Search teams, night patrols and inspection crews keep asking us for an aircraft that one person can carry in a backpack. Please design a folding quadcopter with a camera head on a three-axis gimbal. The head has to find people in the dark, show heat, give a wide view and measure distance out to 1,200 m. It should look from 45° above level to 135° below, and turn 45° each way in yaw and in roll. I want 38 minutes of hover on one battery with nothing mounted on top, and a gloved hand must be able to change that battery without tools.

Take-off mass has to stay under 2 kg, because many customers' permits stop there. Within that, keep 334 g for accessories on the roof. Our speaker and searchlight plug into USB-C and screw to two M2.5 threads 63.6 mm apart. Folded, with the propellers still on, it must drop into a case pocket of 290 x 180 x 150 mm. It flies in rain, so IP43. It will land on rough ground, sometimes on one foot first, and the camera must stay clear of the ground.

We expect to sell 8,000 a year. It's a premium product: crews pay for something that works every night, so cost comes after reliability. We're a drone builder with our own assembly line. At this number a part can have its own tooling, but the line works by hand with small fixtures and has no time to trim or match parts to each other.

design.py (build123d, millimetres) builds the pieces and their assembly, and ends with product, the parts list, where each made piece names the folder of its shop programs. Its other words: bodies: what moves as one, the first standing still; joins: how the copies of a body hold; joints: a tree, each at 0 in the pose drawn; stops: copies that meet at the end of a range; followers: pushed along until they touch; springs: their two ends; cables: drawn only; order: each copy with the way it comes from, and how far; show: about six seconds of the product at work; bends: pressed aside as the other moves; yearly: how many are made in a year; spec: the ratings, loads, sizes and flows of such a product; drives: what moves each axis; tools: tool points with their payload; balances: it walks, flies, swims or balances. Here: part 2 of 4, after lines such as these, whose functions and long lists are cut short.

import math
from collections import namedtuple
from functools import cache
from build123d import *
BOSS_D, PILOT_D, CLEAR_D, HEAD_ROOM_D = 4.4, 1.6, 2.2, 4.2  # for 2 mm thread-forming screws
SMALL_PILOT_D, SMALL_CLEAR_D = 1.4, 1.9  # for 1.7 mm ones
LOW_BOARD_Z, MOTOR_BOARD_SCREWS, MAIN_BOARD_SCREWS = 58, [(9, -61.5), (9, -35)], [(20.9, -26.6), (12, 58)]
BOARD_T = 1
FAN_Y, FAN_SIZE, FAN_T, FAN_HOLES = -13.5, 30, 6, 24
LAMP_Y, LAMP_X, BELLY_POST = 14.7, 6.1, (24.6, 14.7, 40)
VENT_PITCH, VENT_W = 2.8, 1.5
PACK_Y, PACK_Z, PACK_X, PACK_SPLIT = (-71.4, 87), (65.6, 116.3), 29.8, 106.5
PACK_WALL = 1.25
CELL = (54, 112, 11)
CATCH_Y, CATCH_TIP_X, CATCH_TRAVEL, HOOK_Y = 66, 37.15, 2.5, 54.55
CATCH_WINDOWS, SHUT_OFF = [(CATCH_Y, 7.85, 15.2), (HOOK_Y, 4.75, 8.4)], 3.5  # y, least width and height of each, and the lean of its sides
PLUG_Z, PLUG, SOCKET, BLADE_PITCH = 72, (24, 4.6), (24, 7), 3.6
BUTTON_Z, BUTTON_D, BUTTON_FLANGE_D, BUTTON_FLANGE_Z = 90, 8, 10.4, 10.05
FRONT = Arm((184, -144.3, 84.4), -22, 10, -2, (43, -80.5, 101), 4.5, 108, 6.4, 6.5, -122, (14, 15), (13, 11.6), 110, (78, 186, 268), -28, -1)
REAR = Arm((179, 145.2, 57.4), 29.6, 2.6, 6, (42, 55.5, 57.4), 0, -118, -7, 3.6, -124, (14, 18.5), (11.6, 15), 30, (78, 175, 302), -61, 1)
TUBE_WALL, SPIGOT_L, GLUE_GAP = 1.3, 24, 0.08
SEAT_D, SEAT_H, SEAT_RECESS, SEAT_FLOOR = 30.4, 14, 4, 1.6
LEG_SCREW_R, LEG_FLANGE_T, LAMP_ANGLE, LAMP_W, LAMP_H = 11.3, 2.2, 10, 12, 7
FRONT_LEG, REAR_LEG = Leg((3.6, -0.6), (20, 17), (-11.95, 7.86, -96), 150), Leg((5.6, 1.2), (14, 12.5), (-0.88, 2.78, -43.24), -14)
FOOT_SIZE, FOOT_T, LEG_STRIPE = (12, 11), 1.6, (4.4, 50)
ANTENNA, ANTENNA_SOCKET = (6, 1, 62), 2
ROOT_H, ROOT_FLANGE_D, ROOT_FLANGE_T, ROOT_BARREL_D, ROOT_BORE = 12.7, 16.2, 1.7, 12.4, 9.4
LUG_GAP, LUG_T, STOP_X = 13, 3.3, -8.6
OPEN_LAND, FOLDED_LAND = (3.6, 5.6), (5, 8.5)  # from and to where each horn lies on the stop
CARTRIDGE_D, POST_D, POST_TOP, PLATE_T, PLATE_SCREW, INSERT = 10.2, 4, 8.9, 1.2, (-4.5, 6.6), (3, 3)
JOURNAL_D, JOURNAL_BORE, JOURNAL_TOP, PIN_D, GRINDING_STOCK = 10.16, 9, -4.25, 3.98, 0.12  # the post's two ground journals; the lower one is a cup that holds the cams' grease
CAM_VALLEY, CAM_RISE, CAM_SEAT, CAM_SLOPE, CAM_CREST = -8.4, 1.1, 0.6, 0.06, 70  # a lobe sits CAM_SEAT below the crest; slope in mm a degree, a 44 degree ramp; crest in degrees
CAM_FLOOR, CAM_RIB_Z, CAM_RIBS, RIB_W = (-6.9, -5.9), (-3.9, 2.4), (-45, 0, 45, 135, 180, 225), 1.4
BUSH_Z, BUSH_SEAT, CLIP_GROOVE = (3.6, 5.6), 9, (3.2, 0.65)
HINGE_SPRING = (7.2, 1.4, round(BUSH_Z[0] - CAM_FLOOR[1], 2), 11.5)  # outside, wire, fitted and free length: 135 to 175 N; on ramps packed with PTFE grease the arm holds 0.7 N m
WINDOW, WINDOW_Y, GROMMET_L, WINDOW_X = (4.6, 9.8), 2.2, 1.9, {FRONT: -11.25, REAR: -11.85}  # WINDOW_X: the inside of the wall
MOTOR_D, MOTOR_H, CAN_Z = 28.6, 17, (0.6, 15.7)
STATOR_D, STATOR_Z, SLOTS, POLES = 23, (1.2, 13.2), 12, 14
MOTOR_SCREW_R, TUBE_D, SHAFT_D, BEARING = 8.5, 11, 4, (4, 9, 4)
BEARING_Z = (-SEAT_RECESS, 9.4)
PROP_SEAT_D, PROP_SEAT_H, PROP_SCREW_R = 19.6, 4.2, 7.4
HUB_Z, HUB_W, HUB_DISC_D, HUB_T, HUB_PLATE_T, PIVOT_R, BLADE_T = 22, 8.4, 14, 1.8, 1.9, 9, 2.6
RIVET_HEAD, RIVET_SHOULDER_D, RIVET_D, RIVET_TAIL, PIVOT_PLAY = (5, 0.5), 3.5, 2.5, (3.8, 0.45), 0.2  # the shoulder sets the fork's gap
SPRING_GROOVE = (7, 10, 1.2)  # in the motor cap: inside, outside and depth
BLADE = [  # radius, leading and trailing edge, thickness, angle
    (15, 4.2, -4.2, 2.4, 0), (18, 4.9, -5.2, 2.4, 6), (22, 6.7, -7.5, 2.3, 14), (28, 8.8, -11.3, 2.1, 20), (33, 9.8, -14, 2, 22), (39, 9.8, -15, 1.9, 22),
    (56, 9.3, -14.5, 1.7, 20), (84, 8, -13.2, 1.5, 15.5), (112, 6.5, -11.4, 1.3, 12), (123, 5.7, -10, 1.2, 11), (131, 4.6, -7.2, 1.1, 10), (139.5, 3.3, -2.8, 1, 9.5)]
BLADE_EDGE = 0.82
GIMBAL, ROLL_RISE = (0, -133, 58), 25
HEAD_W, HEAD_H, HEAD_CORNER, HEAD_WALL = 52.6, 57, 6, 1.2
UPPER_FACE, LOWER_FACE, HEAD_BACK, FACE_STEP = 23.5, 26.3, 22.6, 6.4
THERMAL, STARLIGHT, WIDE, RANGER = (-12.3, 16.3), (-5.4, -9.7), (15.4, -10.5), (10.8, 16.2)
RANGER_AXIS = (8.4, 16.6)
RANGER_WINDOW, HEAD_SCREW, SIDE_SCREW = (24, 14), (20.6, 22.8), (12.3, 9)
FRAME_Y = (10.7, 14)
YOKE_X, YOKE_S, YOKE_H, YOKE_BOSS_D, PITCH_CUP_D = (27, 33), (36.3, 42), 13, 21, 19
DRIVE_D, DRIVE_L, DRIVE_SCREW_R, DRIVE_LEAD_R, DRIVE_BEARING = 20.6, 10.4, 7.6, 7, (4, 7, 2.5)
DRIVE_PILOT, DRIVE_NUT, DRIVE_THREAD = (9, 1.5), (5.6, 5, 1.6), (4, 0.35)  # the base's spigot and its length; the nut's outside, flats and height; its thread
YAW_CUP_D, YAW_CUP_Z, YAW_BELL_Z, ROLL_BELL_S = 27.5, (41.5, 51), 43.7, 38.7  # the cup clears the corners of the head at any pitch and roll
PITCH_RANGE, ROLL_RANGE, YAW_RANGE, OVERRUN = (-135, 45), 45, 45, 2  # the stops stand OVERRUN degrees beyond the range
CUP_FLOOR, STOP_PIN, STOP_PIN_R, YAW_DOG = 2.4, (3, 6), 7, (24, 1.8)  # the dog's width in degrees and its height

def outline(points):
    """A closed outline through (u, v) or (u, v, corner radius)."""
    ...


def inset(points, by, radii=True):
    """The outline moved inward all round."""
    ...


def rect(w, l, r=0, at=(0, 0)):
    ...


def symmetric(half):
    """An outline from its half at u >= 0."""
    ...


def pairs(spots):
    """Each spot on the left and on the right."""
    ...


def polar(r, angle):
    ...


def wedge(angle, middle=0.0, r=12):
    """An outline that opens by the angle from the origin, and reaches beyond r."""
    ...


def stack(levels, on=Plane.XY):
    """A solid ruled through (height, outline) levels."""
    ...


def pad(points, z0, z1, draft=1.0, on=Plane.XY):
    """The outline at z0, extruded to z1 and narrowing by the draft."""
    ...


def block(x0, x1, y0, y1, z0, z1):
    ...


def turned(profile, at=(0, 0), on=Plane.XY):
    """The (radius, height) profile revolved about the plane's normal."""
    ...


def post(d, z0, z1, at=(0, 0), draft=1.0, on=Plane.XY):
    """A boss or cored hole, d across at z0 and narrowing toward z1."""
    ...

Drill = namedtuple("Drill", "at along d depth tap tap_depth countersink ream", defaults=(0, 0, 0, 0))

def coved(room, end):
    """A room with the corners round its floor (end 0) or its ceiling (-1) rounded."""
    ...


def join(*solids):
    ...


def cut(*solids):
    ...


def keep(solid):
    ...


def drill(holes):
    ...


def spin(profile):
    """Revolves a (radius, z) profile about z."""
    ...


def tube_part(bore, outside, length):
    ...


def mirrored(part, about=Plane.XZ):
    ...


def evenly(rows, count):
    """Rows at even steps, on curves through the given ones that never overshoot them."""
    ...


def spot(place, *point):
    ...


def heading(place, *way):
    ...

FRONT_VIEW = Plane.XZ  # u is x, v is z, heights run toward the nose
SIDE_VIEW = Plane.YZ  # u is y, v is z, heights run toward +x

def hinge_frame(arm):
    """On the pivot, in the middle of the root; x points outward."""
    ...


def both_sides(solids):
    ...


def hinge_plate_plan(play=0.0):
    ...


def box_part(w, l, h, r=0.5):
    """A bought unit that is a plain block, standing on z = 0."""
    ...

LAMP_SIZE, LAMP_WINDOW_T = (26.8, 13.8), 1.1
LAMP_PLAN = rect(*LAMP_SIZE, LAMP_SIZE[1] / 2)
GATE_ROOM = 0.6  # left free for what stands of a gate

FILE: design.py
def make_lamp_reflector():
    face = LAMP_WINDOW_T
    with BuildPart() as reflector:
        add(pad(LAMP_PLAN, 3.4, face, 1))
        join(pad(inset(LAMP_PLAN, -1), 2.1, 3.4, 0))
        cut(*(turned([(0, face - 0.1), (5.7, face - 0.1), (2, 2.8), (2, 4), (0, 4)], at) for at in pairs([(LAMP_X, 0)])))
        cut(*(pad(rect(3.6, 5.2, 0.8, (0, side * LAMP_SIZE[1] / 2)), face, face + GATE_ROOM, 3) for side in (1, -1)))  # for the window's gate, either way round
    return reflector.part


def make_fan():
    with BuildPart() as fan:
        with BuildSketch():
            RectangleRounded(FAN_SIZE, FAN_SIZE, 3)
            Circle(14, mode=Mode.SUBTRACT)
            with GridLocations(FAN_HOLES, FAN_HOLES, 2, 2):
                Circle(1.2, mode=Mode.SUBTRACT)
        extrude(amount=FAN_T)
        with BuildSketch(Plane.XY.offset(FAN_T - 0.8)):
            Rectangle(29, 2)
            Rectangle(2, 29)
        extrude(amount=0.8)
        join(post(14, 0.6, FAN_T, draft=0))
        with PolarLocations(0, 7):
            add(Pos(10, 0, 3.2) * Rot(40, 0, 0) * block(-3.8, 3.2, -3, 3, -0.3, 0.3))
    return fan.part


PROCESSOR, THERMAL_PAD, PAD_SQUEEZE = (15, 15, 1.4), (15, 15, 1), 0.2
SINK_Z, SINK_Y, SINK_SCREWS = LOW_BOARD_Z - PROCESSOR[2] - THERMAL_PAD[2] + PAD_SQUEEZE, (-21.4, 9.5), [(17, 6), (17, -18.4)]  # the screws stand round the processor


def heat_sink_holes():
    return [Drill((x, y, LOW_BOARD_Z), (0, 0, -1), 1.6, 5.4, 2, 5.2) for x, y in pairs(SINK_SCREWS)]


def heat_sink_casting():
    y0, y1 = SINK_Y
    with BuildPart() as sink:
        add(pad(rect(46, y1 - y0, 2, (0, (y0 + y1) / 2)), SINK_Z, SINK_Z - 1.5, 2))
        join(*(pad(rect(6, 1.3, 0.4, (x, FAN_Y + VENT_PITCH * (k - 2.5))), SINK_Z - 1.4, SINK_Z - 6, 2) for x in (-19.4, 19.4) for k in range(11)),
             *(post(5, SINK_Z - 0.1, LOW_BOARD_Z, at, 3) for at in pairs(SINK_SCREWS)))
    return sink.part


def make_heat_sink():
    with BuildPart() as sink:
        add(heat_sink_casting())
        drill(heat_sink_holes())
    return sink.part


# ---- Battery
def pack_plan(wall=0.0):
    y0, y1 = PACK_Y
    return inset(symmetric([(PACK_X, y0, 2.5), (PACK_X, 73.5, 2.5), (0, y1 + 8.2, 34)]), wall)


def catch_ways():
    """Windows for button and hook. Their ends guide the catch; their sides open toward the case's seam, so that the mould's halves shut at an angle."""
    windows = []
    for y, w, h in CATCH_WINDOWS:
        half = [(w / 2, -h / 2), (w / 2 + h / 2 * math.tan(math.radians(SHUT_OFF)), 0), (w / 2, h / 2)]
        windows.append(pad([(y + u, PACK_SPLIT + v) for u, v in symmetric(half)], 27, 31, 0, SIDE_VIEW))
    return both_sides(windows)


CATCH_X = PACK_X - PACK_WALL - 0.15  # outer face of a catch's plate
CATCH_SPRING_X, PACK_TONGUES = 18, (-58, -12, 34)  # the tongues locate the lid for welding


def socket_window(reach):
    return pad(rect(SOCKET[0] + 0.1, SOCKET[1] + 0.1, 0.5, (0, PLUG_Z)), 66, 66 + reach, 0, FRONT_VIEW)


def button_hole(reach):
    return post(BUTTON_D + 0.4, -82, -82 - reach, (0, BUTTON_Z), -1, FRONT_VIEW)


def make_battery_tray():
    z0 = PACK_Z[0]
    with BuildPart() as tray:
        add(pad(pack_plan(), PACK_SPLIT, z0, 0.6))
        cut(coved(pad(pack_plan(PACK_WALL), PACK_SPLIT, z0 + PACK_WALL, 0.6), 0))
        join(*both_sides([pad(rect(2, 10, 0, (PACK_BOARD.w / 2 - 1.6, PACK_BOARD_Y - 5)), z0 + 1, BUTTON_Z + 1, 0.55)]))  # ribs back the board against the button
        cut(*catch_ways(), socket_window(9), button_hole(9))
    return tray.part


def make_battery_lid():
    z1 = PACK_Z[1]
    with BuildPart() as lid:
        add(pad(pack_plan(), PACK_SPLIT, z1, 0.6))
        cut(coved(pad(pack_plan(PACK_WALL), PACK_SPLIT, z1 - PACK_WALL, 0.6), -1))
        stop_x = CATCH_X - 1.4 - CATCH_TRAVEL
        join(*both_sides([pad(rect(1.2, 8, 0, (CATCH_SPRING_X - 0.55, CATCH_Y)), z1 - 1, PACK_SPLIT - 3, 0.5), pad(rect(1.2, 8, 0, (stop_x - 0.55, 56)), z1 - 1, PACK_SPLIT - 3, 0.5)]))  # spring seats and stops
        cut(*both_sides([pad(rect(3, 3, 0, (CATCH_SPRING_X - 0.55, CATCH_Y)), PACK_SPLIT + 1.5, PACK_SPLIT - 4, -0.6)]))
        for y in PACK_TONGUES:
            x = PACK_X - PACK_WALL - 0.06
            tongue = pad([(x + 0.4, z1 - 1), (x + 0.4, PACK_SPLIT), (x, PACK_SPLIT), (x - 0.03, PACK_SPLIT - 2), (x - 1, PACK_SPLIT - 2), (x - 1.15, z1 - 1)], -y - 6, -y + 6, 0, FRONT_VIEW)
            join(*both_sides([tongue & pad(rect(6, 10, 0, (x, y)), z1, PACK_SPLIT - 3, 0.8)]))
        cut(*catch_ways())
    return lid.part


def make_battery_catch():
    """Drawn on the left side, about the case's seam."""
    with BuildPart() as catch:
        add(pad(rect(20.2, 16.1, 1, (60.8, 0)), CATCH_X, CATCH_X - 1.4, 0, SIDE_VIEW))
        button = rect(7.7, 14.8, 1.4, (CATCH_Y, 0))
        join(stack([(CATCH_X, button), (CATCH_TIP_X - 0.6, inset(button, 0.1)), (CATCH_TIP_X, inset(button, 0.7))], SIDE_VIEW),
             pad([(CATCH_X - 0.5, HOOK_Y - 2.3), (PACK_X - 0.2, HOOK_Y - 2.3), (PACK_X + 1.95, HOOK_Y + 1.6), (PACK_X + 1.95, HOOK_Y + 2.3), (CATCH_X - 0.5, HOOK_Y + 2.3)], -4, 4, 0)
             & pad(rect(4.6, 8, 0, (HOOK_Y, 0)), CATCH_X - 0.5, 33, 1, SIDE_VIEW))
        cut(*(pad(rect(5.2, 0.9, 0.4, (CATCH_Y, 2.2 * k)), CATCH_TIP_X, CATCH_TIP_X - 0.25, 15, SIDE_VIEW) for k in range(-2, 3)))  # grip
        cut(pad(rect(5.4, 11.6, 1, (CATCH_Y, 0)), CATCH_X - 1.5, CATCH_TIP_X - 1.8, 1, SIDE_VIEW))
        join(post(3.1, CATCH_TIP_X - 1.7, CATCH_SPRING_X - 2, (CATCH_Y, 0), 0.55, SIDE_VIEW))  # carries the spring and runs in the lid's fork
    return catch.part


CATCH_SPRING = (4.5, 0.6, round(CATCH_TIP_X - 1.8 - CATCH_SPRING_X, 2), 22)  # outside, wire, fitted and free length: 7 to 11 N


def coil(outside, wire, fitted, free):
    return tube_part(outside - 2 * wire, outside, fitted)


def make_catch_spring():
    return coil(*CATCH_SPRING)


def make_power_button():
    r, flange, z = BUTTON_D / 2, BUTTON_FLANGE_D / 2, BUTTON_FLANGE_Z
    return spin([(0, 0), (1.8, 0), (1.95, z), (flange, z), (flange, z + 1.2), (r, z + 1.2), (r, z + 2.75), (r - 0.4, z + 3.15), (0, z + 3.15)])


SWITCH_H, SWITCH_TRAVEL = 1.5, 0.25


def make_power_switch():
    with BuildPart() as switch:
        add(box_part(5.2, 5.2, SWITCH_H - 0.4))
        cut(post(2.1, 0.8 - SWITCH_TRAVEL, SWITCH_H, draft=0))
    return switch.part


def make_switch_plunger():
    return spin([(0, 0.8), (1, 0.8), (1, SWITCH_H), (0, SWITCH_H)])


def make_cell():
    return box_part(*CELL, 2)


# ---- Arms
def arm_frame(arm):
    return Pos(*arm.seat) * Rot(0, 0, arm.heading) * Rot(0, arm.droop, 0) * Rot(arm.roll, 0, 0)


def root_frame(arm):
    """The hinge's frame, turned so that x follows the open arm."""
    way = heading(hinge_frame(arm).inverse() * arm_frame(arm), 1, 0, 0)
    return hinge_frame(arm) * Rot(0, 0, math.degrees(math.atan2(way.Y, way.X)))


def tube_section(w, h, at=(0, 0)):
    """Flat flanks that lean in from the parting, with a rounded ridge above and below."""
    side, roof = w / 2 - 0.02 * h / 2, h / 2 - 0.2 * w
    right = [(side, -roof, 2.2), (w / 2, 0, 0), (side, roof, 2.2)]
    return [(at[0] + u, at[1] + v, r) for u, v, r in [*right, (0, h / 2 + 0.3, 3.4), *((-u, -v, r) for u, v, r in right), (0, -h / 2 - 0.3, 3.4)]]


def tube_levels(arm, wall=0.0):
    return [(x, inset(tube_section(*size, (arm.offset, -arm.depth)), wall)) for x, size in ((arm.seam, arm.root), (-8, arm.tip))]


def tube_bore(arm):
    return stack(tube_levels(arm, TUBE_WALL), SIDE_VIEW)


def leg_screws(arm):
    return [polar(LEG_SCREW_R, angle) for angle in arm.leg_screws]


def motor_screws(arm):
    return [polar(MOTOR_SCREW_R, arm.lobes + 120 * k) for k in range(3)]


def seat_profile(arm, r):
    return [(0, -SEAT_H), (r - 0.15, -SEAT_H), (r, -arm.depth), (r - 0.15, 0), (0, 0)]


def lamp_frame(arm):
    r, top = SEAT_D / 2, 0.8 - arm.depth
    ring = turned([(r - 1, -SEAT_H), (r + 0.55, -SEAT_H), (r + 0.7, top - 0.8), (r - 0.1, top), (r - 1, top)])
    return Rot(0, 0, LAMP_ANGLE) * (ring & pad([(-7.5, -SEAT_H), (7.5, -SEAT_H), (7.65, top - 0.8), (6.85, top), (-6.85, top), (-7.65, top - 0.8)], 5, 20, 0, SIDE_VIEW))


def arm_tube(arm):
    r, z, inner = SEAT_D / 2, -arm.depth, math.copysign(1, arm.fold)
    with BuildPart() as tube:
        add(turned(seat_profile(arm, r)))
        join(stack(tube_levels(arm), SIDE_VIEW))
        side = -math.copysign(1, arm.offset)
        edge = arm.offset + side * (arm.tip[0] / 2 - 0.6)
        gusset = [(-30, edge), (-16, edge + side * 2.2, 18), (-9.5, side * 11), (-6, 0), (-12, edge)]
        join(stack([(z - 1.6, inset(gusset, 0.1)), (z, gusset), (z + 1.6, inset(gusset, 0.1))]))
        flank = arm.offset + inner * (arm.tip[0] / 2 - 1)
        tab = [(arm.tab - 6, flank), (arm.tab - 3.6, flank + inner * 7.4, 1.5), (arm.tab + 3.6, flank + inner * 7.4, 1.5), (arm.tab + 6, flank)]
        join(pad(tab, z, z - 2.2, 2))  # bumper on the side that folds toward the body
        join(lamp_frame(arm))
        cut(post(2 * (r - 1.6), 0, -SEAT_RECESS, draft=1), post(2 * r - 0.5, 0, 8, draft=-1), tube_bore(arm))
        with BuildPart(mode=Mode.SUBTRACT):
            add(coved(post(2 * (r - 1.5), -SEAT_H, -SEAT_RECESS - SEAT_FLOOR, draft=0.6), -1))
            cut(*(post(BOSS_D - 0.4, -SEAT_H - 0.1, 0, at, -0.6) for at in leg_screws(arm)),
                *(Rot(0, 0, angle) * pad(rect(3, 1.2, 0, (r - 2, 0)), -SEAT_H - 0.1, 0, -0.6) for angle in arm.leg_screws))
        cut(*(post(2.7, -7, 0, at, 0) for at in motor_screws(arm)), post(8.6, -7, 0, draft=0), *(post(SMALL_PILOT_D, -SEAT_H - 1, -SEAT_H + 5.6, at, 0) for at in leg_screws(arm)))
        cut(Rot(0, 0, LAMP_ANGLE) * pad(rect(6, LAMP_W + 0.5, 0, (r - 1, 0)), -SEAT_H, -SEAT_H + LAMP_H + 0.1, 0.8))
    return tube.part


def open_angle(arm):
    """Of the open arm, in the hinge's frame."""
    way = heading(hinge_frame(arm).inverse() * root_frame(arm), 1, 0, 0)
    return math.degrees(math.atan2(way.Y, way.X))


def root_horns(arm):
    """The tall horn lies flat on the body's stop when the arm is open, the two on the flanges when it is folded."""
    turn, half, x = math.copysign(1, arm.fold), ROOT_H / 2, STOP_X + 0.02
    tall = [(u, -turn * v) for u, v in ((-7.6, 0.4), (x, OPEN_LAND[0]), (x, OPEN_LAND[1]), (-2, 7.6), (0, 0))]
    flat = [(u, turn * v) for u, v in ((-7.6, 0.4), (x, FOLDED_LAND[0]), (x, FOLDED_LAND[1]), (-2, FOLDED_LAND[1] + 0.2), (0, 0))]
    return [Rot(0, 0, -open_angle(arm)) * pad(tall, -half, half, 0),
            *(Rot(0, 0, -open_angle(arm) - arm.fold) * pad(flat, side * half, side * (half - ROOT_FLANGE_T), 0) for side in (1, -1))]


def cam_angle(arm):
    """The sliding cam's lobes, in the root's frame: half way through the fold they stand on the middle of the post's crests."""
    return 90 - arm.fold / 2 - open_angle(arm)


PLATE_Z = -LUG_GAP / 2 - LUG_T - 0.1  # top of the cartridge's plate, in the hinge's frame


def splined(d, tip_d, width, z0, z1, ribs_end):
    """A round with the cam's ribs, narrowing upward."""
    ribs = [Rot(0, 0, angle) * pad(rect(2, width, 0, (tip_d / 2 - 1, 0)), z0, ribs_end, 0.55) for angle in CAM_RIBS]
    return post(d, z0, z1, draft=0.55).fuse(*ribs)


def root_sections(arm):
    """The root's frame's view of the arm, and the middle of the tube's section at the seam, as it lies in that frame."""
    place = root_frame(arm).inverse() * arm_frame(arm)
    return place, spot(place, arm.seam, arm.offset, -arm.depth)


def root_bore(arm):
    """As moulded: splined for the sliding cam, and narrower where the bush's seat is reamed."""
    seat = BUSH_Z[0] - 0.3
    return (Rot(0, 0, cam_angle(arm)) * splined(ROOT_BORE, CARTRIDGE_D, RIB_W + 0.25, -ROOT_H / 2, seat, seat - 0.1)).fuse(post(BUSH_SEAT - 0.4, seat, ROOT_H / 2))


def root_holes():
    """Both bearings are reamed in line: the lower runs on the post's cup, and the upper takes the bush."""
    return [Drill((0, 0, -ROOT_H / 2), (0, 0, 1), CARTRIDGE_D - 0.15, JOURNAL_TOP + ROOT_H / 2 + 0.6, countersink=CARTRIDGE_D + 0.6, ream=CARTRIDGE_D),
            Drill((0, 0, BUSH_Z[0] - 0.6), (0, 0, 1), BUSH_SEAT - 0.2, 4.6, ream=BUSH_SEAT)]


def root_pocket(arm):
    """The harness's way: level through the neck; in the spigot its floor follows the tube, and in front its roof ends half way."""
    place, middle = root_sections(arm)
    w, h, z = arm.root[0] - 6.4, min(arm.root[1] - 8.2, 9.4), middle.Z - (0.6 if arm is FRONT else 0.1)
    end = spot(place, arm.seam + SPIGOT_L + 2, arm.offset, -arm.depth)
    fall = max(z - end.Z, 0)
    way = stack([(end.X, rect(w + 0.55, h + 0.55 + fall, 2.4, (middle.Y, z - fall / 2))), (middle.X, rect(w, h, 2.2, (middle.Y, z))),
                 (7.6, rect(6.4, 6.2, 2, (middle.Y + (0.4 if arm is REAR else 0), z)))], SIDE_VIEW)
    return way if arm is REAR else way.fuse(pad(rect(w + 0.25, 9, 0, (middle.Y, z + 4.5)), middle.X + 10, end.X, -0.6, SIDE_VIEW))


def root_flats(arm):
    """How far the lower and upper running faces reach."""
    return (13, 13) if arm is FRONT else (28, 21)


def root_groove(arm):
    """The harness leaves the pocket here and wraps round the barrel."""
    inner, h = math.copysign(1, arm.fold), ROOT_H - 2 * ROOT_FLANGE_T
    groove = pad(rect(31, h + 0.3, 0, (0.5, 0)), -inner * 12, inner * 2.6, 0.7, FRONT_VIEW) - block(-ROOT_BARREL_D / 2 - 0.1, 20, 0, -inner * 5, -10, 10)
    return groove if arm is FRONT else groove.fuse(pad(rect(9.4, h + 0.1, 0, (11, 0)), 6, -root_sections(arm)[1].Y * 0.7, 0.7, FRONT_VIEW))


def spigot(arm):
    """Fills the tube's bore but for the glue; its tip has a lead-in."""
    (x0, mouth), (x1, end) = tube_levels(arm, TUBE_WALL + GLUE_GAP)
    section = lambda x: [tuple(a + (b - a) * (x - x0) / (x1 - x0) for a, b in zip(p, q)) for p, q in zip(mouth, end)]
    tip = x0 + SPIGOT_L
    return stack([(x0 - 0.5, section(x0 - 0.5)), (tip - 1, section(tip - 1)), (tip, inset(section(tip), 0.3))], SIDE_VIEW)

def root_moulding(arm):
    place, middle = root_sections(arm)
    (w, h), half = arm.root, ROOT_H / 2
    section = tube_section(w, h, (arm.offset, -arm.depth))
    with BuildPart() as root:
        add(Solid.make_loft([SIDE_VIEW * outline(tube_section(w + 0.4, h + 1.6, (middle.Y * 0.3, middle.Z * 0.4))),
                             place * (SIDE_VIEW.offset(arm.seam) * outline(section))], ruled=True))
        under, over = root_flats(arm)
        keep(pad([(-1, -half), (under, -half), (under + 5, -half - 4), (60, -half - 4), (60, half + 5), (over + 5, half + 5), (over, half), (-1, half)], -20, 20, 0, FRONT_VIEW))
        join(post(ROOT_FLANGE_D, -half, half, draft=0))
        join(*root_horns(arm))
        with BuildPart(mode=Mode.SUBTRACT):
            add(root_groove(arm))
            cut(post(ROOT_BARREL_D, -half, half, draft=0))
        join(place * spigot(arm))
        cut(root_bore(arm), root_pocket(arm))
    return root.part


def arm_root(arm):
    with BuildPart() as root:
        add(root_moulding(arm))
        drill(root_holes())
    return root.part


def leg_lean(leg):
    """The leg's axis, from the foot upward."""
    return (Vector(*leg.top, -SEAT_H - LEG_FLANGE_T) - Vector(*leg.foot)).normalized()


def teardrop(l, w):
    return [(l * 0.72, 0, w * 0.3), (-l * 0.1, w * 0.56, w * 0.5), (-l * 0.5, w * 0.3, w * 0.3), (-l * 0.5, -w * 0.3, w * 0.3), (-l * 0.1, -w * 0.56, w * 0.5)]


def leg_body(leg, wall, floor=0.0):
    top, way, turn = Vector(*leg.top, -SEAT_H - LEG_FLANGE_T), leg_lean(leg), Rot(0, 0, leg.turn)
    ends = [(top + way * (4 if wall > 1 else 1), leg.top_size), (Vector(*leg.foot) + way * floor, FOOT_SIZE)]
    return Solid.make_loft([Pos(at) * turn * outline(inset(teardrop(*size), wall)) for at, size in ends], ruled=True)


def leg_flare(leg):
    """Blends the leg into its flange."""
    top, way = Vector(*leg.top, -SEAT_H - LEG_FLANGE_T), leg_lean(leg)
    return Solid.make_loft([Pos(top - way * down) * Rot(0, 0, leg.turn) * outline(inset(teardrop(*leg.top_size), -more)) for down, more in ((-0.3, 1.5), (0.7, 0.55), (2, 0.05), (4, -0.6))], ruled=True)


def leg_plane(leg):
    """At the foot, square to the leg; y looks outward."""
    way = leg_lean(leg)
    return Plane(leg.foot, x_dir=way.cross(Vector(0, 0, 1)), z_dir=way)


def leg_holes(arm):
    return [Drill((x, y, -SEAT_H + 0.5), (0, 0, -1), SMALL_CLEAR_D, LEG_FLANGE_T + 0.6) for x, y in leg_screws(arm)]


def leg_moulding(arm, leg):
    r = SEAT_D / 2 - 0.15
    with BuildPart() as piece:
        add(turned([(0, -SEAT_H), (r, -SEAT_H), (r - 0.6, -SEAT_H - LEG_FLANGE_T, 0.8), (0, -SEAT_H - LEG_FLANGE_T)]))
        join(leg_body(leg, 0), leg_flare(leg) & post(2 * r - 1.9, -SEAT_H - 1, -30, draft=12))
        cut(leg_body(leg, TUBE_WALL, 3.4 if leg is FRONT_LEG else TUBE_WALL), *(post(3.5, -SEAT_H - 1.2, -SEAT_H - LEG_FLANGE_T - 1.6, at, -14) for at in leg_screws(arm)))
        if leg is FRONT_LEG:
            cut(pad(rect(ANTENNA[0] + 0.1, ANTENNA[1] + 0.1), 3.4 - ANTENNA_SOCKET, 5, 0, leg_plane(leg)))
            cut(pad(rect(*LEG_STRIPE, 1, (0, 37)), 0, -14, 0, Plane(leg_plane(leg).location * Rot(0, 0, 30) * Rot(90, 0, 0))).cut(leg_body(leg, 0.2)))
    return piece.part


def landing_leg(arm, leg):
    with BuildPart() as piece:
        add(leg_moulding(arm, leg))
        drill(leg_holes(arm))
    return piece.part


def make_front_arm_left():
    return arm_tube(FRONT)


def make_front_arm_right():
    return mirrored(make_front_arm_left())


def make_rear_arm_left():
    return arm_tube(REAR)


def make_rear_arm_right():
    return mirrored(make_rear_arm_left())


def make_front_root_left():
    return arm_root(FRONT)


def make_front_root_right():
    return mirrored(make_front_root_left())


def make_rear_root_left():
    return arm_root(REAR)


def make_rear_root_right():
    return mirrored(make_rear_root_left())


def make_front_leg_left():
    return landing_leg(FRONT, FRONT_LEG)


def make_front_leg_right():
    return mirrored(make_front_leg_left())


def make_rear_leg_left():
    return landing_leg(REAR, REAR_LEG)


def make_rear_leg_right():
    return mirrored(make_rear_leg_left())


def make_foot_pad():
    plan = inset(teardrop(*FOOT_SIZE), 0.2)
    with BuildPart() as foot:
        add(stack([(0, plan), (-FOOT_T + 0.5, inset(plan, 0.1)), (-FOOT_T, inset(plan, 0.6))]))
    return foot.part


LENS_X = 12.6  # the lamp lens's back, from the rotor's axis


def make_lamp_lens():
    """Its face looks along z."""
    plan = rect(LAMP_W, LAMP_H, 1.6)
    with BuildPart() as lens:
        add(stack([(0, plan), (3, inset(plan, 0.1)), (3.9, inset(plan, 0.9))]))
        cut(pad(inset(plan, 1.2), 0, 2.4, 1))
    return lens.part


# ---- Hinge cartridge, in the hinge's frame
def cam_lobes(width, tip_z, root_z, outside):
    """Two lobes on the x axis, width degrees wide at their tips, with a helical ramp at each side."""
    def sector(angle):
        return [polar(2, -angle / 2), polar(8, -angle / 2), (8, 0), polar(8, angle / 2), polar(2, angle / 2), (2, 0)]
    lobe = stack([(tip_z + (root_z - tip_z) * k / 4, sector(width + 2 * CAM_RISE / CAM_SLOPE * k / 4)) for k in range(5)])
    ring = turned([(2.7, -20), (outside / 2, -20), (outside / 2, 0), (2.7, 0)])
    return [Rot(0, 0, turn) * (lobe & ring) for turn in (0, 180)]


def hinge_post(stock):
    """With that much grinding stock on the diameters of its journals."""
    (groove_d, groove_w), cup, pin, stem = CLIP_GROOVE, (JOURNAL_D + stock) / 2, (PIN_D + stock) / 2, (PIN_D + GRINDING_STOCK) / 2
    step = [] if stock else [(stem, JOURNAL_TOP + 1), (pin, JOURNAL_TOP + 1)]
    with BuildPart() as piece:
        add(pad(hinge_plate_plan(), PLATE_Z, PLATE_Z - PLATE_T, 0))
        join(turned([(0, PLATE_Z), (cup + stock / 2, PLATE_Z), (cup, JOURNAL_TOP - 0.2), (JOURNAL_D / 2 - 0.15, JOURNAL_TOP), (JOURNAL_BORE / 2, JOURNAL_TOP), (JOURNAL_BORE / 2 - 0.05, CAM_VALLEY),
                     (stem, CAM_VALLEY), *step, (pin, BUSH_Z[1]), (groove_d / 2, BUSH_Z[1]), (groove_d / 2, BUSH_Z[1] + groove_w),  # groove for a DIN 6799 clip
                     (pin, BUSH_Z[1] + groove_w), (pin, POST_TOP - 0.4), (PIN_D / 2 - 0.4, POST_TOP), (0, POST_TOP)]))
        join(*(Rot(0, 0, 90) * lobe for lobe in cam_lobes(CAM_CREST, CAM_VALLEY + CAM_RISE, CAM_VALLEY, JOURNAL_BORE + 0.4)))
        cut(*(post(CLEAR_D, PLATE_Z - 2, PLATE_Z + 1, (PLATE_SCREW[0], side * PLATE_SCREW[1]), 0) for side in (1, -1)))
    return piece.part


def make_hinge_post():
    return hinge_post(0)


def sliding_cam(arm):
    """Its lobes are so wide that they sit equally deep on the post's ramps open and folded."""
    (under, floor), (z0, z1) = CAM_FLOOR, CAM_RIB_Z
    width = abs(arm.fold) - CAM_CREST - 2 * (CAM_SEAT + 0.02) / CAM_SLOPE
    with BuildPart() as cam:
        add(splined(ROOT_BORE - 0.22, CARTRIDGE_D - 0.2, RIB_W, z0, z1, z1))
        join(post(JOURNAL_BORE - 0.2, z0, under, draft=0.55), *cam_lobes(width, under - CAM_RISE, under, JOURNAL_BORE - 0.35))
        cut(post(HINGE_SPRING[0] + 0.25, floor, z1, draft=-0.55), post(POST_D + 0.3, under - 2, 0, draft=0))
    return cam.part


def make_front_cam():
    return sliding_cam(FRONT)


def make_rear_cam():
    return sliding_cam(REAR)


HINGE_BUSH = [(POST_D / 2 + 0.01, BUSH_Z[0]), (BUSH_SEAT / 2 + 0.02, BUSH_Z[0]), (BUSH_SEAT / 2 + 0.02, BUSH_Z[1] - 0.3), (BUSH_SEAT / 2 - 0.28, BUSH_Z[1]), (POST_D / 2 + 0.01, BUSH_Z[1])]


def make_hinge_bush():
    return spin(HINGE_BUSH)


def make_hinge_spring():
    return coil(*HINGE_SPRING)


def make_e_clip():
    groove, outside = CLIP_GROOVE[0], 7
    with BuildPart() as clip:
        with BuildSketch():
            Circle(outside / 2)
            Circle(groove / 2, mode=Mode.SUBTRACT)
            Rectangle(outside, 0.86 * groove, align=(Align.MIN, Align.CENTER), mode=Mode.SUBTRACT)
        extrude(amount=0.6)
    return clip.part


def make_hinge_grommet():
    """Grips the arm's harness in the body's window; its lip lies inside the wall at z = 0."""
    plan, length = rect(*WINDOW, 1.5), GROMMET_L
    with BuildPart() as grommet:
        add(pad(plan, 0, length, 0))
        join(stack([(0, inset(plan, -0.4)), (-0.8, inset(plan, 0.1))]))
        cut(pad(rect(1.6, WINDOW[1] - 1.8, 0.5), -1, length + 1, 0))
    return grommet.part


# ---- Rotor motor
BASE_FOOT, BASE_TOP, CAP_Z = -SEAT_RECESS, 14.2, 15
LOBE = [(*polar(r, 120 * k + turn), radius) for k in range(3) for r, turn, radius in ((11.5, -13, 2.2), (11.5, 13, 2.2), (5.9, 60, 5))]
BEARING_SEAT = BEARING[1] - 0.01
MOTOR_BASE = [(BEARING_SEAT / 2, BASE_FOOT + 0.3), (BEARING[1] / 2 + 0.3, BASE_FOOT), (12, BASE_FOOT), (12, BASE_FOOT + 3), (TUBE_D / 2 + 0.6, BASE_FOOT + 3), (TUBE_D / 2 + 0.6, STATOR_Z[0]),
              (TUBE_D / 2, STATOR_Z[0]), (TUBE_D / 2, BASE_TOP - 0.3), (TUBE_D / 2 - 0.3, BASE_TOP), (3.9, BASE_TOP), (3.9, BEARING_Z[1] + BEARING[2]), (BEARING_SEAT / 2, BEARING_Z[1] + BEARING[2])]


def motor_base_holes():
    return [Drill((*polar(MOTOR_SCREW_R, 120 * k), BASE_FOOT), (0, 0, 1), 2.05, 5, 2.5, 4) for k in range(3)]


def make_motor_base():
    with BuildPart() as base:
        add(spin(MOTOR_BASE))
        with BuildSketch(Plane.XY.offset(BASE_FOOT)):
            Circle(13)
            add(Face(outline(LOBE)), mode=Mode.SUBTRACT)
        extrude(amount=3, mode=Mode.SUBTRACT)
        drill(motor_base_holes())
    return base.part


def stator_core(outside, bore, z0, z1, slots, tooth):
    with BuildPart() as core:
        with BuildSketch(Plane.XY.offset(z0)):
            Circle(outside / 2)
            Circle(outside / 2 - 0.7, mode=Mode.SUBTRACT)
            with PolarLocations(outside / 2, slots, 180 / slots):
                Rectangle(3, 1.1, mode=Mode.SUBTRACT)
            with PolarLocations(outside / 4 - 0.2, slots):
                Rectangle(outside / 2 - 0.4, tooth)
            Circle(bore / 2 + 1.2)
            Circle(bore / 2, mode=Mode.SUBTRACT)
        extrude(amount=z1 - z0)
    return core.part


def stator_coils(outside, bore, z0, z1, slots, tooth, build):
    r0, r1 = bore / 2 + 1.3, outside / 2 - 1.1
    with BuildPart() as coils:
        with BuildSketch(SIDE_VIEW.offset(r0)):
            with Locations((0, (z0 + z1) / 2)):
                RectangleRounded(tooth + 2 * build, z1 - z0 + 2 * build + 0.4, build + 0.3)
                Rectangle(tooth + 0.04, z1 - z0 + 0.04, mode=Mode.SUBTRACT)
        one = extrude(amount=r1 - r0, mode=Mode.PRIVATE)
        with PolarLocations(0, slots):
            add(one)
        join(turned([(r0 + 0.2, z0 - build - 0.15), (r0 + 1, z0 - build - 0.15), (r0 + 1, z0 - 0.2), (r0 + 0.2, z0 - 0.2)]))
    return coils.part


def make_motor_stator():
    return stator_core(STATOR_D, TUBE_D + 0.04, *STATOR_Z, SLOTS, 1.6)


def make_motor_winding():
    return stator_coils(STATOR_D, TUBE_D, *STATOR_Z, SLOTS, 1.6, 0.9)


def magnets(inside, t, z0, z1):
    with PolarLocations(inside / 2, POLES):
        add(block(0, t, -0.17 * inside / 2, 0.17 * inside / 2, z0, z1))


CAN_BORE = MOTOR_D - 1.8


def make_motor_rotor():
    r, (z0, z1) = MOTOR_D / 2, CAN_Z
    grooves = [p for z in (z1 - 3.4, z1 - 1.7) for p in ((r, z), (r - 0.3, z), (r - 0.3, z + 0.6), (r, z + 0.6))]
    with BuildPart() as rotor:
        add(spin([(CAN_BORE / 2, z0), (r - 0.3, z0), (r, z0 + 0.3), *grooves, (r, z1), (CAN_BORE / 2, z1)]))
        with PolarLocations(r - 0.45, CAP_VENTS, 180 / CAP_VENTS):  # webs across the grooves
            add(block(0, 0.43, -0.5, 0.5, z1 - 3.6, z1 - 0.9))
        magnets(STATOR_D + 0.5, 1.7, *STATOR_Z)
    return rotor.part


MOTOR_CAP = [(SHAFT_D / 2, BEARING_Z[1] + BEARING[2]), (2.8, BEARING_Z[1] + BEARING[2]), (2.8, CAP_Z - 0.4), (CAN_BORE / 2 - 0.32, CAP_Z - 0.4), (CAN_BORE / 2 - 0.02, CAP_Z - 0.1), (CAN_BORE / 2 - 0.02, CAN_Z[1]),
             (MOTOR_D / 2, CAN_Z[1]), (MOTOR_D / 2, MOTOR_H - 0.8), (MOTOR_D / 2 - 0.8, MOTOR_H), (SHAFT_D / 2, MOTOR_H)]
CAP_VENT_R, CAP_VENT_W, CAP_VENT_ARC, CAP_VENTS = 11.3, 2.5, 34, 6


def motor_cap_holes():
    return [Drill((0, side * PROP_SCREW_R, MOTOR_H), (0, 0, -1), 1.6, 4.2, 2, 3.4) for side in (1, -1)]


def make_motor_cap():
    with BuildPart() as cap:
        add(spin(MOTOR_CAP))
        with BuildSketch(Plane.XY.offset(MOTOR_H)):
            with BuildLine():
                slot = CenterArc((0, 0), CAP_VENT_R, -CAP_VENT_ARC / 2, CAP_VENT_ARC, mode=Mode.PRIVATE)
            with PolarLocations(0, CAP_VENTS):
                SlotArc(slot, CAP_VENT_W)
        extrude(amount=-3, mode=Mode.SUBTRACT)
        with BuildSketch(Plane.XY.offset(MOTOR_H)):
            Circle(SPRING_GROOVE[1] / 2)
            Circle(SPRING_GROOVE[0] / 2, mode=Mode.SUBTRACT)
        extrude(amount=-SPRING_GROOVE[2], mode=Mode.SUBTRACT)
        drill(motor_cap_holes())
    return cap.part


SHAFT_END, SHAFT_TOP, PILOT_PLAY = BEARING_Z[0] - 1.6, 25.4, 0.04  # the tip stays under the hub's plate when the propeller is pressed down
MOTOR_SHAFT = [(0, SHAFT_END), (1.7, SHAFT_END), (1.995, SHAFT_END + 0.3), (1.995, BEARING_Z[0] - 0.65), (1.6, BEARING_Z[0] - 0.65), (1.6, BEARING_Z[0]), (1.995, BEARING_Z[0]),
               (1.995, BEARING_Z[1] - 0.3), (2.003, BEARING_Z[1]), (2.003, BEARING_Z[1] + BEARING[2]), (2.016, BEARING_Z[1] + BEARING[2] + 0.2), (2.016, MOTOR_H),
               ((SHAFT_D - PILOT_PLAY) / 2, MOTOR_H + 0.2), ((SHAFT_D - PILOT_PLAY) / 2, SHAFT_TOP - 0.4), (1.58, SHAFT_TOP), (0, SHAFT_TOP)]
BEARING_SPACER = [(3.7, 0), (4.47, 0), (4.47, BEARING_Z[1] - BEARING_Z[0] - BEARING[2]), (3.7, BEARING_Z[1] - BEARING_Z[0] - BEARING[2])]


def make_motor_shaft():
    """Tight in the upper bearing, and a slip fit in the lower one; its tip centres the propeller and holds it square."""
    return spin(MOTOR_SHAFT)


def make_bearing_spacer():
    return spin(BEARING_SPACER)


def bearing_ring(size, inner):
    bore, outside, width = size
    split = bore / 2 + 0.16 * (outside - bore)
    return spin([(bore / 2, 0), (split, 0), (split, width), (bore / 2, width)] if inner else
                [(split + 0.05, 0.3), (outside / 2 - 0.6, 0.3), (outside / 2 - 0.6, 0), (outside / 2, 0), (outside / 2, width), (outside / 2 - 0.6, width), (outside / 2 - 0.6, width - 0.3), (split + 0.05, width - 0.3)])


# ---- Propellers; spin is 1 for those that turn anticlockwise seen from above
STEM_D, STEM_Z, LIP_Z, LATCH_STEP = 8.6, MOTOR_H + 1.5, MOTOR_H + 3, 0.5
BAYONET_TURN, SEAT_SCREW_ANGLE = 80, 50  # from the locked place back to the entry, and on to the screws
SEAT_SCREW_HEAD, SEAT_COUNTERSINK = 3.8, 4.4  # ISO 7046 M2 and its ISO 15065 countersink: the hub turns over the heads
FORK_Z = (HUB_Z + HUB_T, HUB_Z + HUB_T + BLADE_T + PIVOT_PLAY)


def lug_size(spin_way):
    """Reach and angle of the bayonet lugs: neither hub enters the other's seat."""
    return (6.2, 34) if spin_way > 0 else (5.6, 48)


def seat_screws(spin_way):
    return [polar(PROP_SCREW_R, turn - spin_way * SEAT_SCREW_ANGLE) for turn in (0, 180)]


def prop_seat(spin_way):
    """The lugs lock on the x axis, where the spring lifts them behind a step. The mouth is narrower than the spring, and keeps it."""
    reach, angle = lug_size(spin_way)
    top, track = MOTOR_H + PROP_SEAT_H, LIP_Z - LATCH_STEP
    with BuildPart() as seat:
        add(turned([(0, MOTOR_H), (PROP_SEAT_D / 2, MOTOR_H), (PROP_SEAT_D / 2 - 0.2, top, 0.6), (0, top)]))
        cut(turned([(0, MOTOR_H), (SPRING_GROOVE[1] / 2, MOTOR_H), (SPRING_GROOVE[1] / 2, track), (STEM_D / 2 + 0.15, track), (STEM_D / 2 + 0.15, top - 0.3), (STEM_D / 2 + 0.45, top), (0, top)]))
        room = post(2 * reach + 0.45, MOTOR_H, top)
        for turn in (0, 180):
            for width, middle, roof in ((BAYONET_TURN, BAYONET_TURN / 2, track), (angle + 3, 0, LIP_Z), (angle + 6, BAYONET_TURN, top)):  # track, lock and entry
                cut(pad(wedge(width, turn + spin_way * middle), MOTOR_H, roof, 0.6) & room)
        with Locations(*seat_screws(spin_way)):
            cut(turned([(0, 16), (CLEAR_D / 2, 16), (CLEAR_D / 2, top - (SEAT_COUNTERSINK - CLEAR_D) / 2), (SEAT_COUNTERSINK / 2, top), (SEAT_COUNTERSINK / 2, top + 1), (0, top + 1)]))
    return seat.part


def rivet_wells():
    return [post(RIVET_TAIL[0] + 0.6, HUB_Z, HUB_Z + RIVET_TAIL[1] + 0.05, at, 0) for at in pairs([(PIVOT_R, 0)])]


def prop_hub_holes():
    return [Drill((0, 0, STEM_Z), (0, 0, 1), SHAFT_D - 0.2, FORK_Z[1] - STEM_Z + 1.5, countersink=SHAFT_D + 0.8, ream=SHAFT_D)]


def prop_hub_moulding(spin_way):
    """The blades pivot at -x and +x; the lugs lie along y."""
    reach, angle = lug_size(spin_way)
    with BuildPart() as hub:
        with BuildSketch(Plane.XY.offset(HUB_Z)):
            SlotCenterToCenter(2 * PIVOT_R, HUB_W)
            Circle(HUB_DISC_D / 2)
            with GridLocations(2 * PIVOT_R, 0, 2, 1):
                Circle(RIVET_D / 2, mode=Mode.SUBTRACT)
        extrude(amount=HUB_T)
        join(pad(rect(8.8, HUB_W), *FORK_Z, 0), post(STEM_D, HUB_Z, STEM_Z, draft=0.6))
        join(*(pad(wedge(angle, turn), STEM_Z, LIP_Z, 0) & post(2 * reach, 10, 30, draft=0) for turn in (90, 270)))
        cut(post(SHAFT_D - 0.4, STEM_Z, FORK_Z[1], draft=0), *rivet_wells())
    return hub.part


def prop_hub(spin_way):
    with BuildPart() as hub:
        add(prop_hub_moulding(spin_way))
        drill(prop_hub_holes())
    return hub.part


def make_prop_seat_ccw():
    return prop_seat(1)


def make_prop_seat_cw():
    return prop_seat(-1)


def make_prop_hub_ccw():
    return prop_hub(1)


def make_prop_hub_cw():
    return prop_hub(-1)


FRICTION_WASHER, WASHER_SEAT = (6.5, 0.7), 0.3  # outside and thickness; foam, squeezed by two sevenths: it holds a blade's weight, and lets the spin throw it straight


def washer_seats():
    return [post(FRICTION_WASHER[0] + 0.5, 0, WASHER_SEAT, at, 0) for at in pairs([(PIVOT_R, 0)])]


def make_hub_plate():
    with BuildPart() as plate:
        with BuildSketch():
            SlotCenterToCenter(2 * PIVOT_R, HUB_W)
            Circle(1.25, mode=Mode.SUBTRACT)
            with GridLocations(2 * PIVOT_R, 0, 2, 1):
                Circle(RIVET_SHOULDER_D / 2, mode=Mode.SUBTRACT)
        extrude(amount=HUB_PLATE_T)
        chamfer(plate.faces().sort_by(Axis.Z)[-1].outer_wire().edges(), 0.6)
        cut(*washer_seats(), *(post(RIVET_HEAD[0] + 0.4, HUB_PLATE_T, HUB_PLATE_T - RIVET_HEAD[1], at, 0) for at in pairs([(PIVOT_R, 0)])))
    return plate.part


def make_friction_washer():
    outside, t = FRICTION_WASHER
    return tube_part(RIVET_SHOULDER_D + 0.2, outside, t)


PROP_SPRING_Z = MOTOR_H - SPRING_GROOVE[2]
PROP_SPRING = (9.6, 0.9, round(STEM_Z - PROP_SPRING_Z, 2), 3.96)  # outside, strip, fitted and free length: 11 N locked, 18 N pressed down


def make_prop_spring():
    return coil(*PROP_SPRING)


def blade_stations():
    """Along the blade from its pivot: x, then y and z of the trailing edge, the thickest place and the leading edge, and the thickness."""
    stations = []
    for r, lead, trail, t, angle in evenly(BLADE, 32):
        slope, flat = math.tan(math.radians(angle)), min(max((26 - r) / 11, 0), 1)
        crest = lead + (trail - lead) * (0.36 + 0.14 * flat)
        edge = BLADE_EDGE + (t - 0.3 - BLADE_EDGE) * flat ** 2
        stations.append((r - PIVOT_R, (trail, trail * slope), (crest, crest * slope + 0.035 * (lead - trail) * (1 - flat)), (lead, lead * slope), t, edge))
    return stations


def make_blade_ccw():
    sections = []
    for x, trail, crest, lead, t, edge in blade_stations():
        upper, lower = ([(x, y, z + side * h / 2) for (y, z), h in ((trail, edge), (crest, t), (lead, edge))] for side in (1, -1))
        sections.append(Wire([Edge.make_spline(upper, parameters=[0, 0.6, 1]), Edge.make_line(upper[2], lower[2]), Edge.make_spline(lower[::-1], parameters=[0, 0.4, 1]), Edge.make_line(lower[0], upper[0])]))
    with BuildPart() as blade:
        add(Solid.make_loft(sections))
        with BuildSketch():
            with Locations((1.2, 0)):
                Rectangle(10.8, HUB_W)
            fillet(vertices().group_by(Axis.X)[0], HUB_W / 2 - 0.01)
            add(Face(outline([(6, -3.4), (13, -2.2, 1), (13, 2.2, 1), (6, 3.4)])))  # the pad that runs out on the blade
            Circle((RIVET_SHOULDER_D + PIVOT_PLAY) / 2, mode=Mode.SUBTRACT)
        extrude(amount=BLADE_T / 2, both=True)
    return blade.part


def make_blade_cw():
    return mirrored(make_blade_ccw())


def make_blade_rivet():
    """Its shoulder stands on the hub at z = 0, so setting the tail neither swells the pivot nor closes the fork."""
    (head_d, head_h), (tail_d, tail_h) = RIVET_HEAD, RIVET_TAIL
    head, tail = BLADE_T + PIVOT_PLAY + HUB_PLATE_T - head_h, tail_h + 0.05 - HUB_T
    return spin([(0, tail - tail_h), (tail_d / 2 - 0.3, tail - tail_h), (tail_d / 2, tail), (RIVET_D / 2, tail), (RIVET_D / 2, 0), (RIVET_SHOULDER_D / 2, 0), (RIVET_SHOULDER_D / 2, head),
                 (head_d / 2, head), (head_d / 2 - 0.2, head + head_h - 0.1), (0.8, head + head_h), (0, head + head_h - 0.3)])


# ---- Gimbal. The head is drawn about its pitch axis; the yoke lies along the roll axis, which is its y
def gimbal_frame():
    return Pos(*GIMBAL)


def roll_frame():
    return gimbal_frame() * Rot(ROLL_RISE, 0, 0)


def head_outline(by=0.0):
    x, z, c = HEAD_W / 2, HEAD_H / 2, HEAD_CORNER
    return inset(symmetric([(x - c, -z, 4), (x, -z + c, 4), (x, z - c, 4), (x - c, z, 4)]), by)


def head_front_form(wall):
    x, z, c = HEAD_W / 2, HEAD_H / 2, HEAD_CORNER

    def level(side, chin):
        return inset(symmetric([(x - c - chin * 0.2, -z + chin, 4), (x, -z + c + chin * 0.4, 4), (x, z - c, 4), (x - c, z, 4)]), side + wall)

    def lower(side, chin, top):
        return inset(symmetric([(x - c - chin * 0.2, -z + chin, 4), (x, -z + c + chin * 0.4, 4), (x, top, 1.6 + side + wall)]), side + wall)
    upper = stack([(0, level(0, 0)), (19.6, level(0.45, 0)), (UPPER_FACE - 1.7 - wall, level(0.55, 1.8)), (UPPER_FACE - wall, level(2, 1.8))], FRONT_VIEW)
    return upper.fuse(stack([(UPPER_FACE - wall - 0.3, lower(2, 1.8, FACE_STEP + 2.3)), (LOWER_FACE - wall, lower(3, 2.2, FACE_STEP))], FRONT_VIEW))


def head_corners():
    return [(a * HEAD_SCREW[0], b * HEAD_SCREW[1]) for a in (1, -1) for b in (1, -1)]


def corner_bosses(r, depth):
    """Each runs from its screw into the corner of the housing."""
    return [pad(rect(12, 12, r, (x + math.copysign(6 - r, x), z + math.copysign(6 - r, z))), 0, depth, -1.5, FRONT_VIEW) for x, z in head_corners()]


def side_screw_spots():
    return [(a * (HEAD_W / 2 - 0.28), -SIDE_SCREW[0], b * SIDE_SCREW[1]) for a in (1, -1) for b in (1, -1)]


def pivot_ways():
    """The drive's opening, and behind the yoke's other boss the half round in which the stop pin runs."""
    r, end = STOP_PIN_R + STOP_PIN[0] / 2 + 0.4, STOP_PIN[0] / 2 + polar(STOP_PIN_R, OVERRUN)[1]
    return [post(DRIVE_D + 0.8, 22, 30, draft=0, on=SIDE_VIEW), post(6, -22, -30, draft=0, on=SIDE_VIEW),
            pad([(-end, -r), (r, -r, r - 0.01), (r, r, r - 0.01), (-end, r)], -22, -30, 0, SIDE_VIEW)]


def head_front_holes():
    return [*(Drill((x, 0, z), (0, -1, 0), 1.6, 7.4, 2, 6.4) for x, z in head_corners()),
            *(Drill(at, (-math.copysign(1, at[0]), 0, 0), 1.8, 2.4, countersink=3.2) for at in side_screw_spots())]


def head_front_casting():
    with BuildPart() as front:
        add(head_front_form(0))
        with BuildPart(mode=Mode.SUBTRACT):
            add(head_front_form(HEAD_WALL))
            cut(*corner_bosses(2.3, 26), post(15, UPPER_FACE - 3.4, 26, THERMAL, -22, FRONT_VIEW),
                pad(rect(RANGER_WINDOW[0] + 1, RANGER_WINDOW[1] + 1, 2.5, RANGER), UPPER_FACE - 2.4, 26, -5, FRONT_VIEW))
        cut(turned([(0, 15), (5.3, 15), (5.3, UPPER_FACE - 2.4), (8.2, UPPER_FACE), (8.2, 26), (0, 26)], THERMAL, FRONT_VIEW),
            post(24.6, 20, 30, STARLIGHT, 0, FRONT_VIEW), post(12.2, 20, 30, WIDE, 0, FRONT_VIEW),
            pad(rect(RANGER_WINDOW[0] + 0.2, RANGER_WINDOW[1] + 0.2, 2, RANGER), UPPER_FACE - 1.2, 26, -4, FRONT_VIEW),
            pad(rect(17, 10.8, 1.5, RANGER_AXIS), 15, 26, 0, FRONT_VIEW), *pivot_ways())
    return front.part


def make_head_front():
    with BuildPart() as front:
        add(head_front_casting())
        drill(head_front_holes())
    return front.part


HEAD_BOARD_Y, HEAD_BOARD_SCREWS, HEAD_SCREW_Y = 17, [(13, 0)], 15


def head_rear_form(wall):
    return stack([(0, head_outline(wall)), (-17.4, head_outline(0.45 + wall)), (-HEAD_BACK + wall, head_outline(4.2 + wall * 0.5))], FRONT_VIEW)


def head_rear_holes():
    return [*(Drill((x, 0, z), (0, 1, 0), CLEAR_D, HEAD_SCREW_Y + 1) for x, z in head_corners()),
            *(Drill((x, HEAD_BOARD_Y + BOARD_T, z), (0, 1, 0), 1.25, 3.6, 1.6, 2.9) for x, z in pairs(HEAD_BOARD_SCREWS))]


def head_rear_casting():
    with BuildPart() as rear:
        add(head_rear_form(0))
        join(*(pad(rect(1.3, 43 if abs(k) < 7 else 38, 0.5, (2.85 * k, 0)), -HEAD_BACK + 0.4, -HEAD_BACK - 1.4, 4, FRONT_VIEW) for k in range(-6, 7)))  # cooling fins
        with BuildPart(mode=Mode.SUBTRACT):
            add(head_rear_form(HEAD_WALL))
            cut(*corner_bosses(2.8, -26), *(post(4, -HEAD_BOARD_Y - BOARD_T, -26, at, -3, FRONT_VIEW) for at in pairs(HEAD_BOARD_SCREWS)))
        cut(*(post(HEAD_ROOM_D, -HEAD_SCREW_Y, -27, at, -2, FRONT_VIEW) for at in head_corners()), *pivot_ways())
    return rear.part


def make_head_rear():
    with BuildPart() as rear:
        add(head_rear_casting())
        drill(head_rear_holes())
    return rear.part


LINK_BUSH, LEAD_BUSH = (2.1, 2.6, 12.4), (1, 2.5, 3.2)  # bore, outside and length of the tubes that line each drive's shaft and the hole of its lead
DRIVE_SEAT, DRIVE_JOURNAL = DRIVE_BEARING[1] + 0.02, DRIVE_BEARING[0] - 0.02  # the rings are bonded
PITCH_BASE_X, IDLER_X, FRAME_X = YOKE_X[0] - DRIVE_L, (-24.5, -21.2), HEAD_W / 2 - HEAD_WALL - 0.4


def drive_screws(turn=90):
    return [polar(DRIVE_SCREW_R, turn + 120 * k) for k in range(3)]


def pilot_hole(at, along):
    """Centres a drive's base."""
    return Drill(at, along, DRIVE_PILOT[0] - 0.2, 3, ream=DRIVE_PILOT[0])


def optical_frame_holes():
    return [*(Drill((math.copysign(FRAME_X, x), y, z), (-math.copysign(1, x), 0, 0), 1.25, 4.2, 1.6, 3.4) for x, y, z in side_screw_spots()),
            *(Drill((PITCH_BASE_X - 2.05, y, z), (1, 0, 0), 1.8, 2.75, countersink=3.5) for y, z in drive_screws(0)),
            pilot_hole((PITCH_BASE_X + 0.2, 0, 0), (-1, 0, 0)), Drill((PITCH_BASE_X + 0.5, -DRIVE_LEAD_R, 0), (-1, 0, 0), LEAD_BUSH[1], 3),
            Drill((IDLER_X[0], 0, 0), (1, 0, 0), 6.8, 4.4, ream=DRIVE_SEAT)]

def optical_frame_casting():
    y0, y1 = FRAME_Y
    z = HEAD_H / 2 - HEAD_WALL - 0.7
    with BuildPart() as frame:
        add(pad(symmetric([(16.6, -z, 1), (16.6, -18.8, 2.5), (FRAME_X, -18.8, 1), (FRAME_X, 18.8, 1), (16.6, 18.8, 2.5), (16.6, z, 1)]), y0, y1, 1.2, FRONT_VIEW))
        cut(post(19.8, y1 + 1, y0 - 1, STARLIGHT, 1.5, FRONT_VIEW), post(10.6, y1 + 1, y0 - 1, THERMAL, 1.5, FRONT_VIEW),
            pad(rect(13.6, 9.6, 2, RANGER_AXIS), y1 + 1, y0 - 1, 1.5, FRONT_VIEW), post(4, y1 + 1, y0 - 1, (WIDE[0] - 3.6, WIDE[1]), 1.5, FRONT_VIEW))
        ear = [(-y0 - 0.5, -10.2), (-2, -9.8, 6), (10.6, -4, 4), (10.6, 4, 4), (-2, 9.8, 6), (-y0 - 0.5, 10.2)]
        join(pad(ear, PITCH_BASE_X, PITCH_BASE_X - 3, 0, SIDE_VIEW) & pad([(PITCH_BASE_X + 1, -12), (PITCH_BASE_X + 1, 12), (PITCH_BASE_X - 1.6, 12), (PITCH_BASE_X - 2.1, -12)], -12, 12, 0),
             pad([(-y0 - 0.5, -5.4), (5, -5, 4.9), (5, 5, 4.9), (-y0 - 0.5, 5.4)], IDLER_X[0] - 1, IDLER_X[1] + 1, 0, SIDE_VIEW)
             & pad([(IDLER_X[0] - 0.15, -12), (IDLER_X[1] + 0.3, -12), (IDLER_X[1] - 0.1, 6), (IDLER_X[0] + 0.15, 6)], -8, 8, 0))
    return frame.part


def make_optical_frame():
    with BuildPart() as frame:
        add(optical_frame_casting())
        drill(optical_frame_holes())
    return frame.part


def camera_module(body, depth, barrel, reach, offset=(0, 0)):
    """Its shoulder is at z = 0, and it looks along z."""
    with BuildPart() as module:
        add(pad(rect(*body, 3, offset), 0, -depth, 0))
        join(turned([(0, 0), (barrel / 2, 0), (barrel / 2, reach), (barrel / 2 - 1, reach), (barrel / 2 - 1.6, reach - 0.8), (barrel / 4, reach - 0.35), (0, reach - 0.2)]))
    return module.part


def make_starlight_camera():
    return camera_module((23, 23), 22, 19.4, 12.6)


def make_thermal_camera():
    return camera_module((16, 16), 20, 10.3, 10.6, (1.8, -3.3))


def make_wide_camera():
    with BuildPart() as module:
        add(pad(rect(11, 11, 1), 0, 5, 0))
        join(turned([(0, 5), (5.4, 5), (5.4, 9.5), (6, 9.5), (6, 12), (5.2, 12), (2.2, 11), (1.4, 11.3), (0, 11.4)]))
    return module.part


def make_rangefinder():
    with BuildPart() as module:
        add(pad(rect(15.6, 11.6, 1), 0, -22, 0))
        join(pad(rect(13.2, 9.2, 2), 0, 9, 0))
    return module.part


def make_rangefinder_window():
    return box_part(*RANGER_WINDOW, 1, 2)


STARLIGHT_RING = [(9.9, 0), (12.25, 0), (12.25, 2.6), (11.95, 2.9), (11.2, 2.9), (10.6, 2.3), (10.6, 0.8), (9.9, 0.8)]


def make_starlight_ring():
    return spin(STARLIGHT_RING)


def make_starlight_window():
    return spin([(0, 0), (10.55, 0), (10.55, 1), (0, 1)])


def yoke_plan():
    (x0, x1), (s0, s1) = YOKE_X, YOKE_S
    return [(x0, 0), (x1, 0), (x1, s1, 13), (-x1, s1, 13), (-x1, 0), (-x0, 0), (-x0, s0, 7.3), (x0, s0, 7.3)]


def yoke_channel(play=0.0):
    """The cable's way along the left half of the yoke."""
    x, s = sum(YOKE_X) / 2, YOKE_S[0] + 2.2
    return inset([(x - 1, 8.4, 0), (x + 1, 8.4, 0), (x + 1, s + 1, 10.6), (11, s + 1, 0), (11, s - 1, 0), (x - 1, s - 1, 8.6)], play)


CUP_X, STOP_PIN_AT = YOKE_X[0] + CUP_FLOOR, polar(STOP_PIN_R, -sum(PITCH_RANGE) / 2 - ROLL_RISE)


def yoke_holes():
    x, s = CUP_X, YOKE_S[0]
    return [*(Drill((x, y, z), (-1, 0, 0), 1.8, 3, countersink=3.2) for y, z in drive_screws(180)), Drill((x + 0.5, 0, 0), (-1, 0, 0), 4.5, 3.4),
            Drill((-x - 0.5, 0, 0), (1, 0, 0), 5.3, 4, ream=5.5), Drill((-x - 0.5, *STOP_PIN_AT), (1, 0, 0), 2.8, 4, ream=STOP_PIN[0] - 0.03), *(Drill((u, s, z), (0, 1, 0), 1.8, 3.6, countersink=3.2) for u, z in drive_screws())]


def pitch_cup():
    return post(PITCH_CUP_D, CUP_X, YOKE_X[1] + 1, draft=-2, on=SIDE_VIEW)


def cast_countersinks():
    """In the floor of the pitch drive's cup, too near its wall for a tool."""
    return [turned([(0, CUP_X - 0.9), (0.7, CUP_X - 0.9), (1.7, CUP_X + 0.1), (0, CUP_X + 0.1)], at, SIDE_VIEW) for at in drive_screws(180)]


def roll_cup():
    """With the slot that leads the cable into the channel."""
    s0, s1 = YOKE_S
    return post(DRIVE_D + 0.5, -ROLL_BELL_S, -s1 - 1, draft=-2, on=FRONT_VIEW).fuse(pad(rect(14.4, 2.6, 0.8, (5, 0)), -s0 - 1, -s1 - 1, -1, FRONT_VIEW))
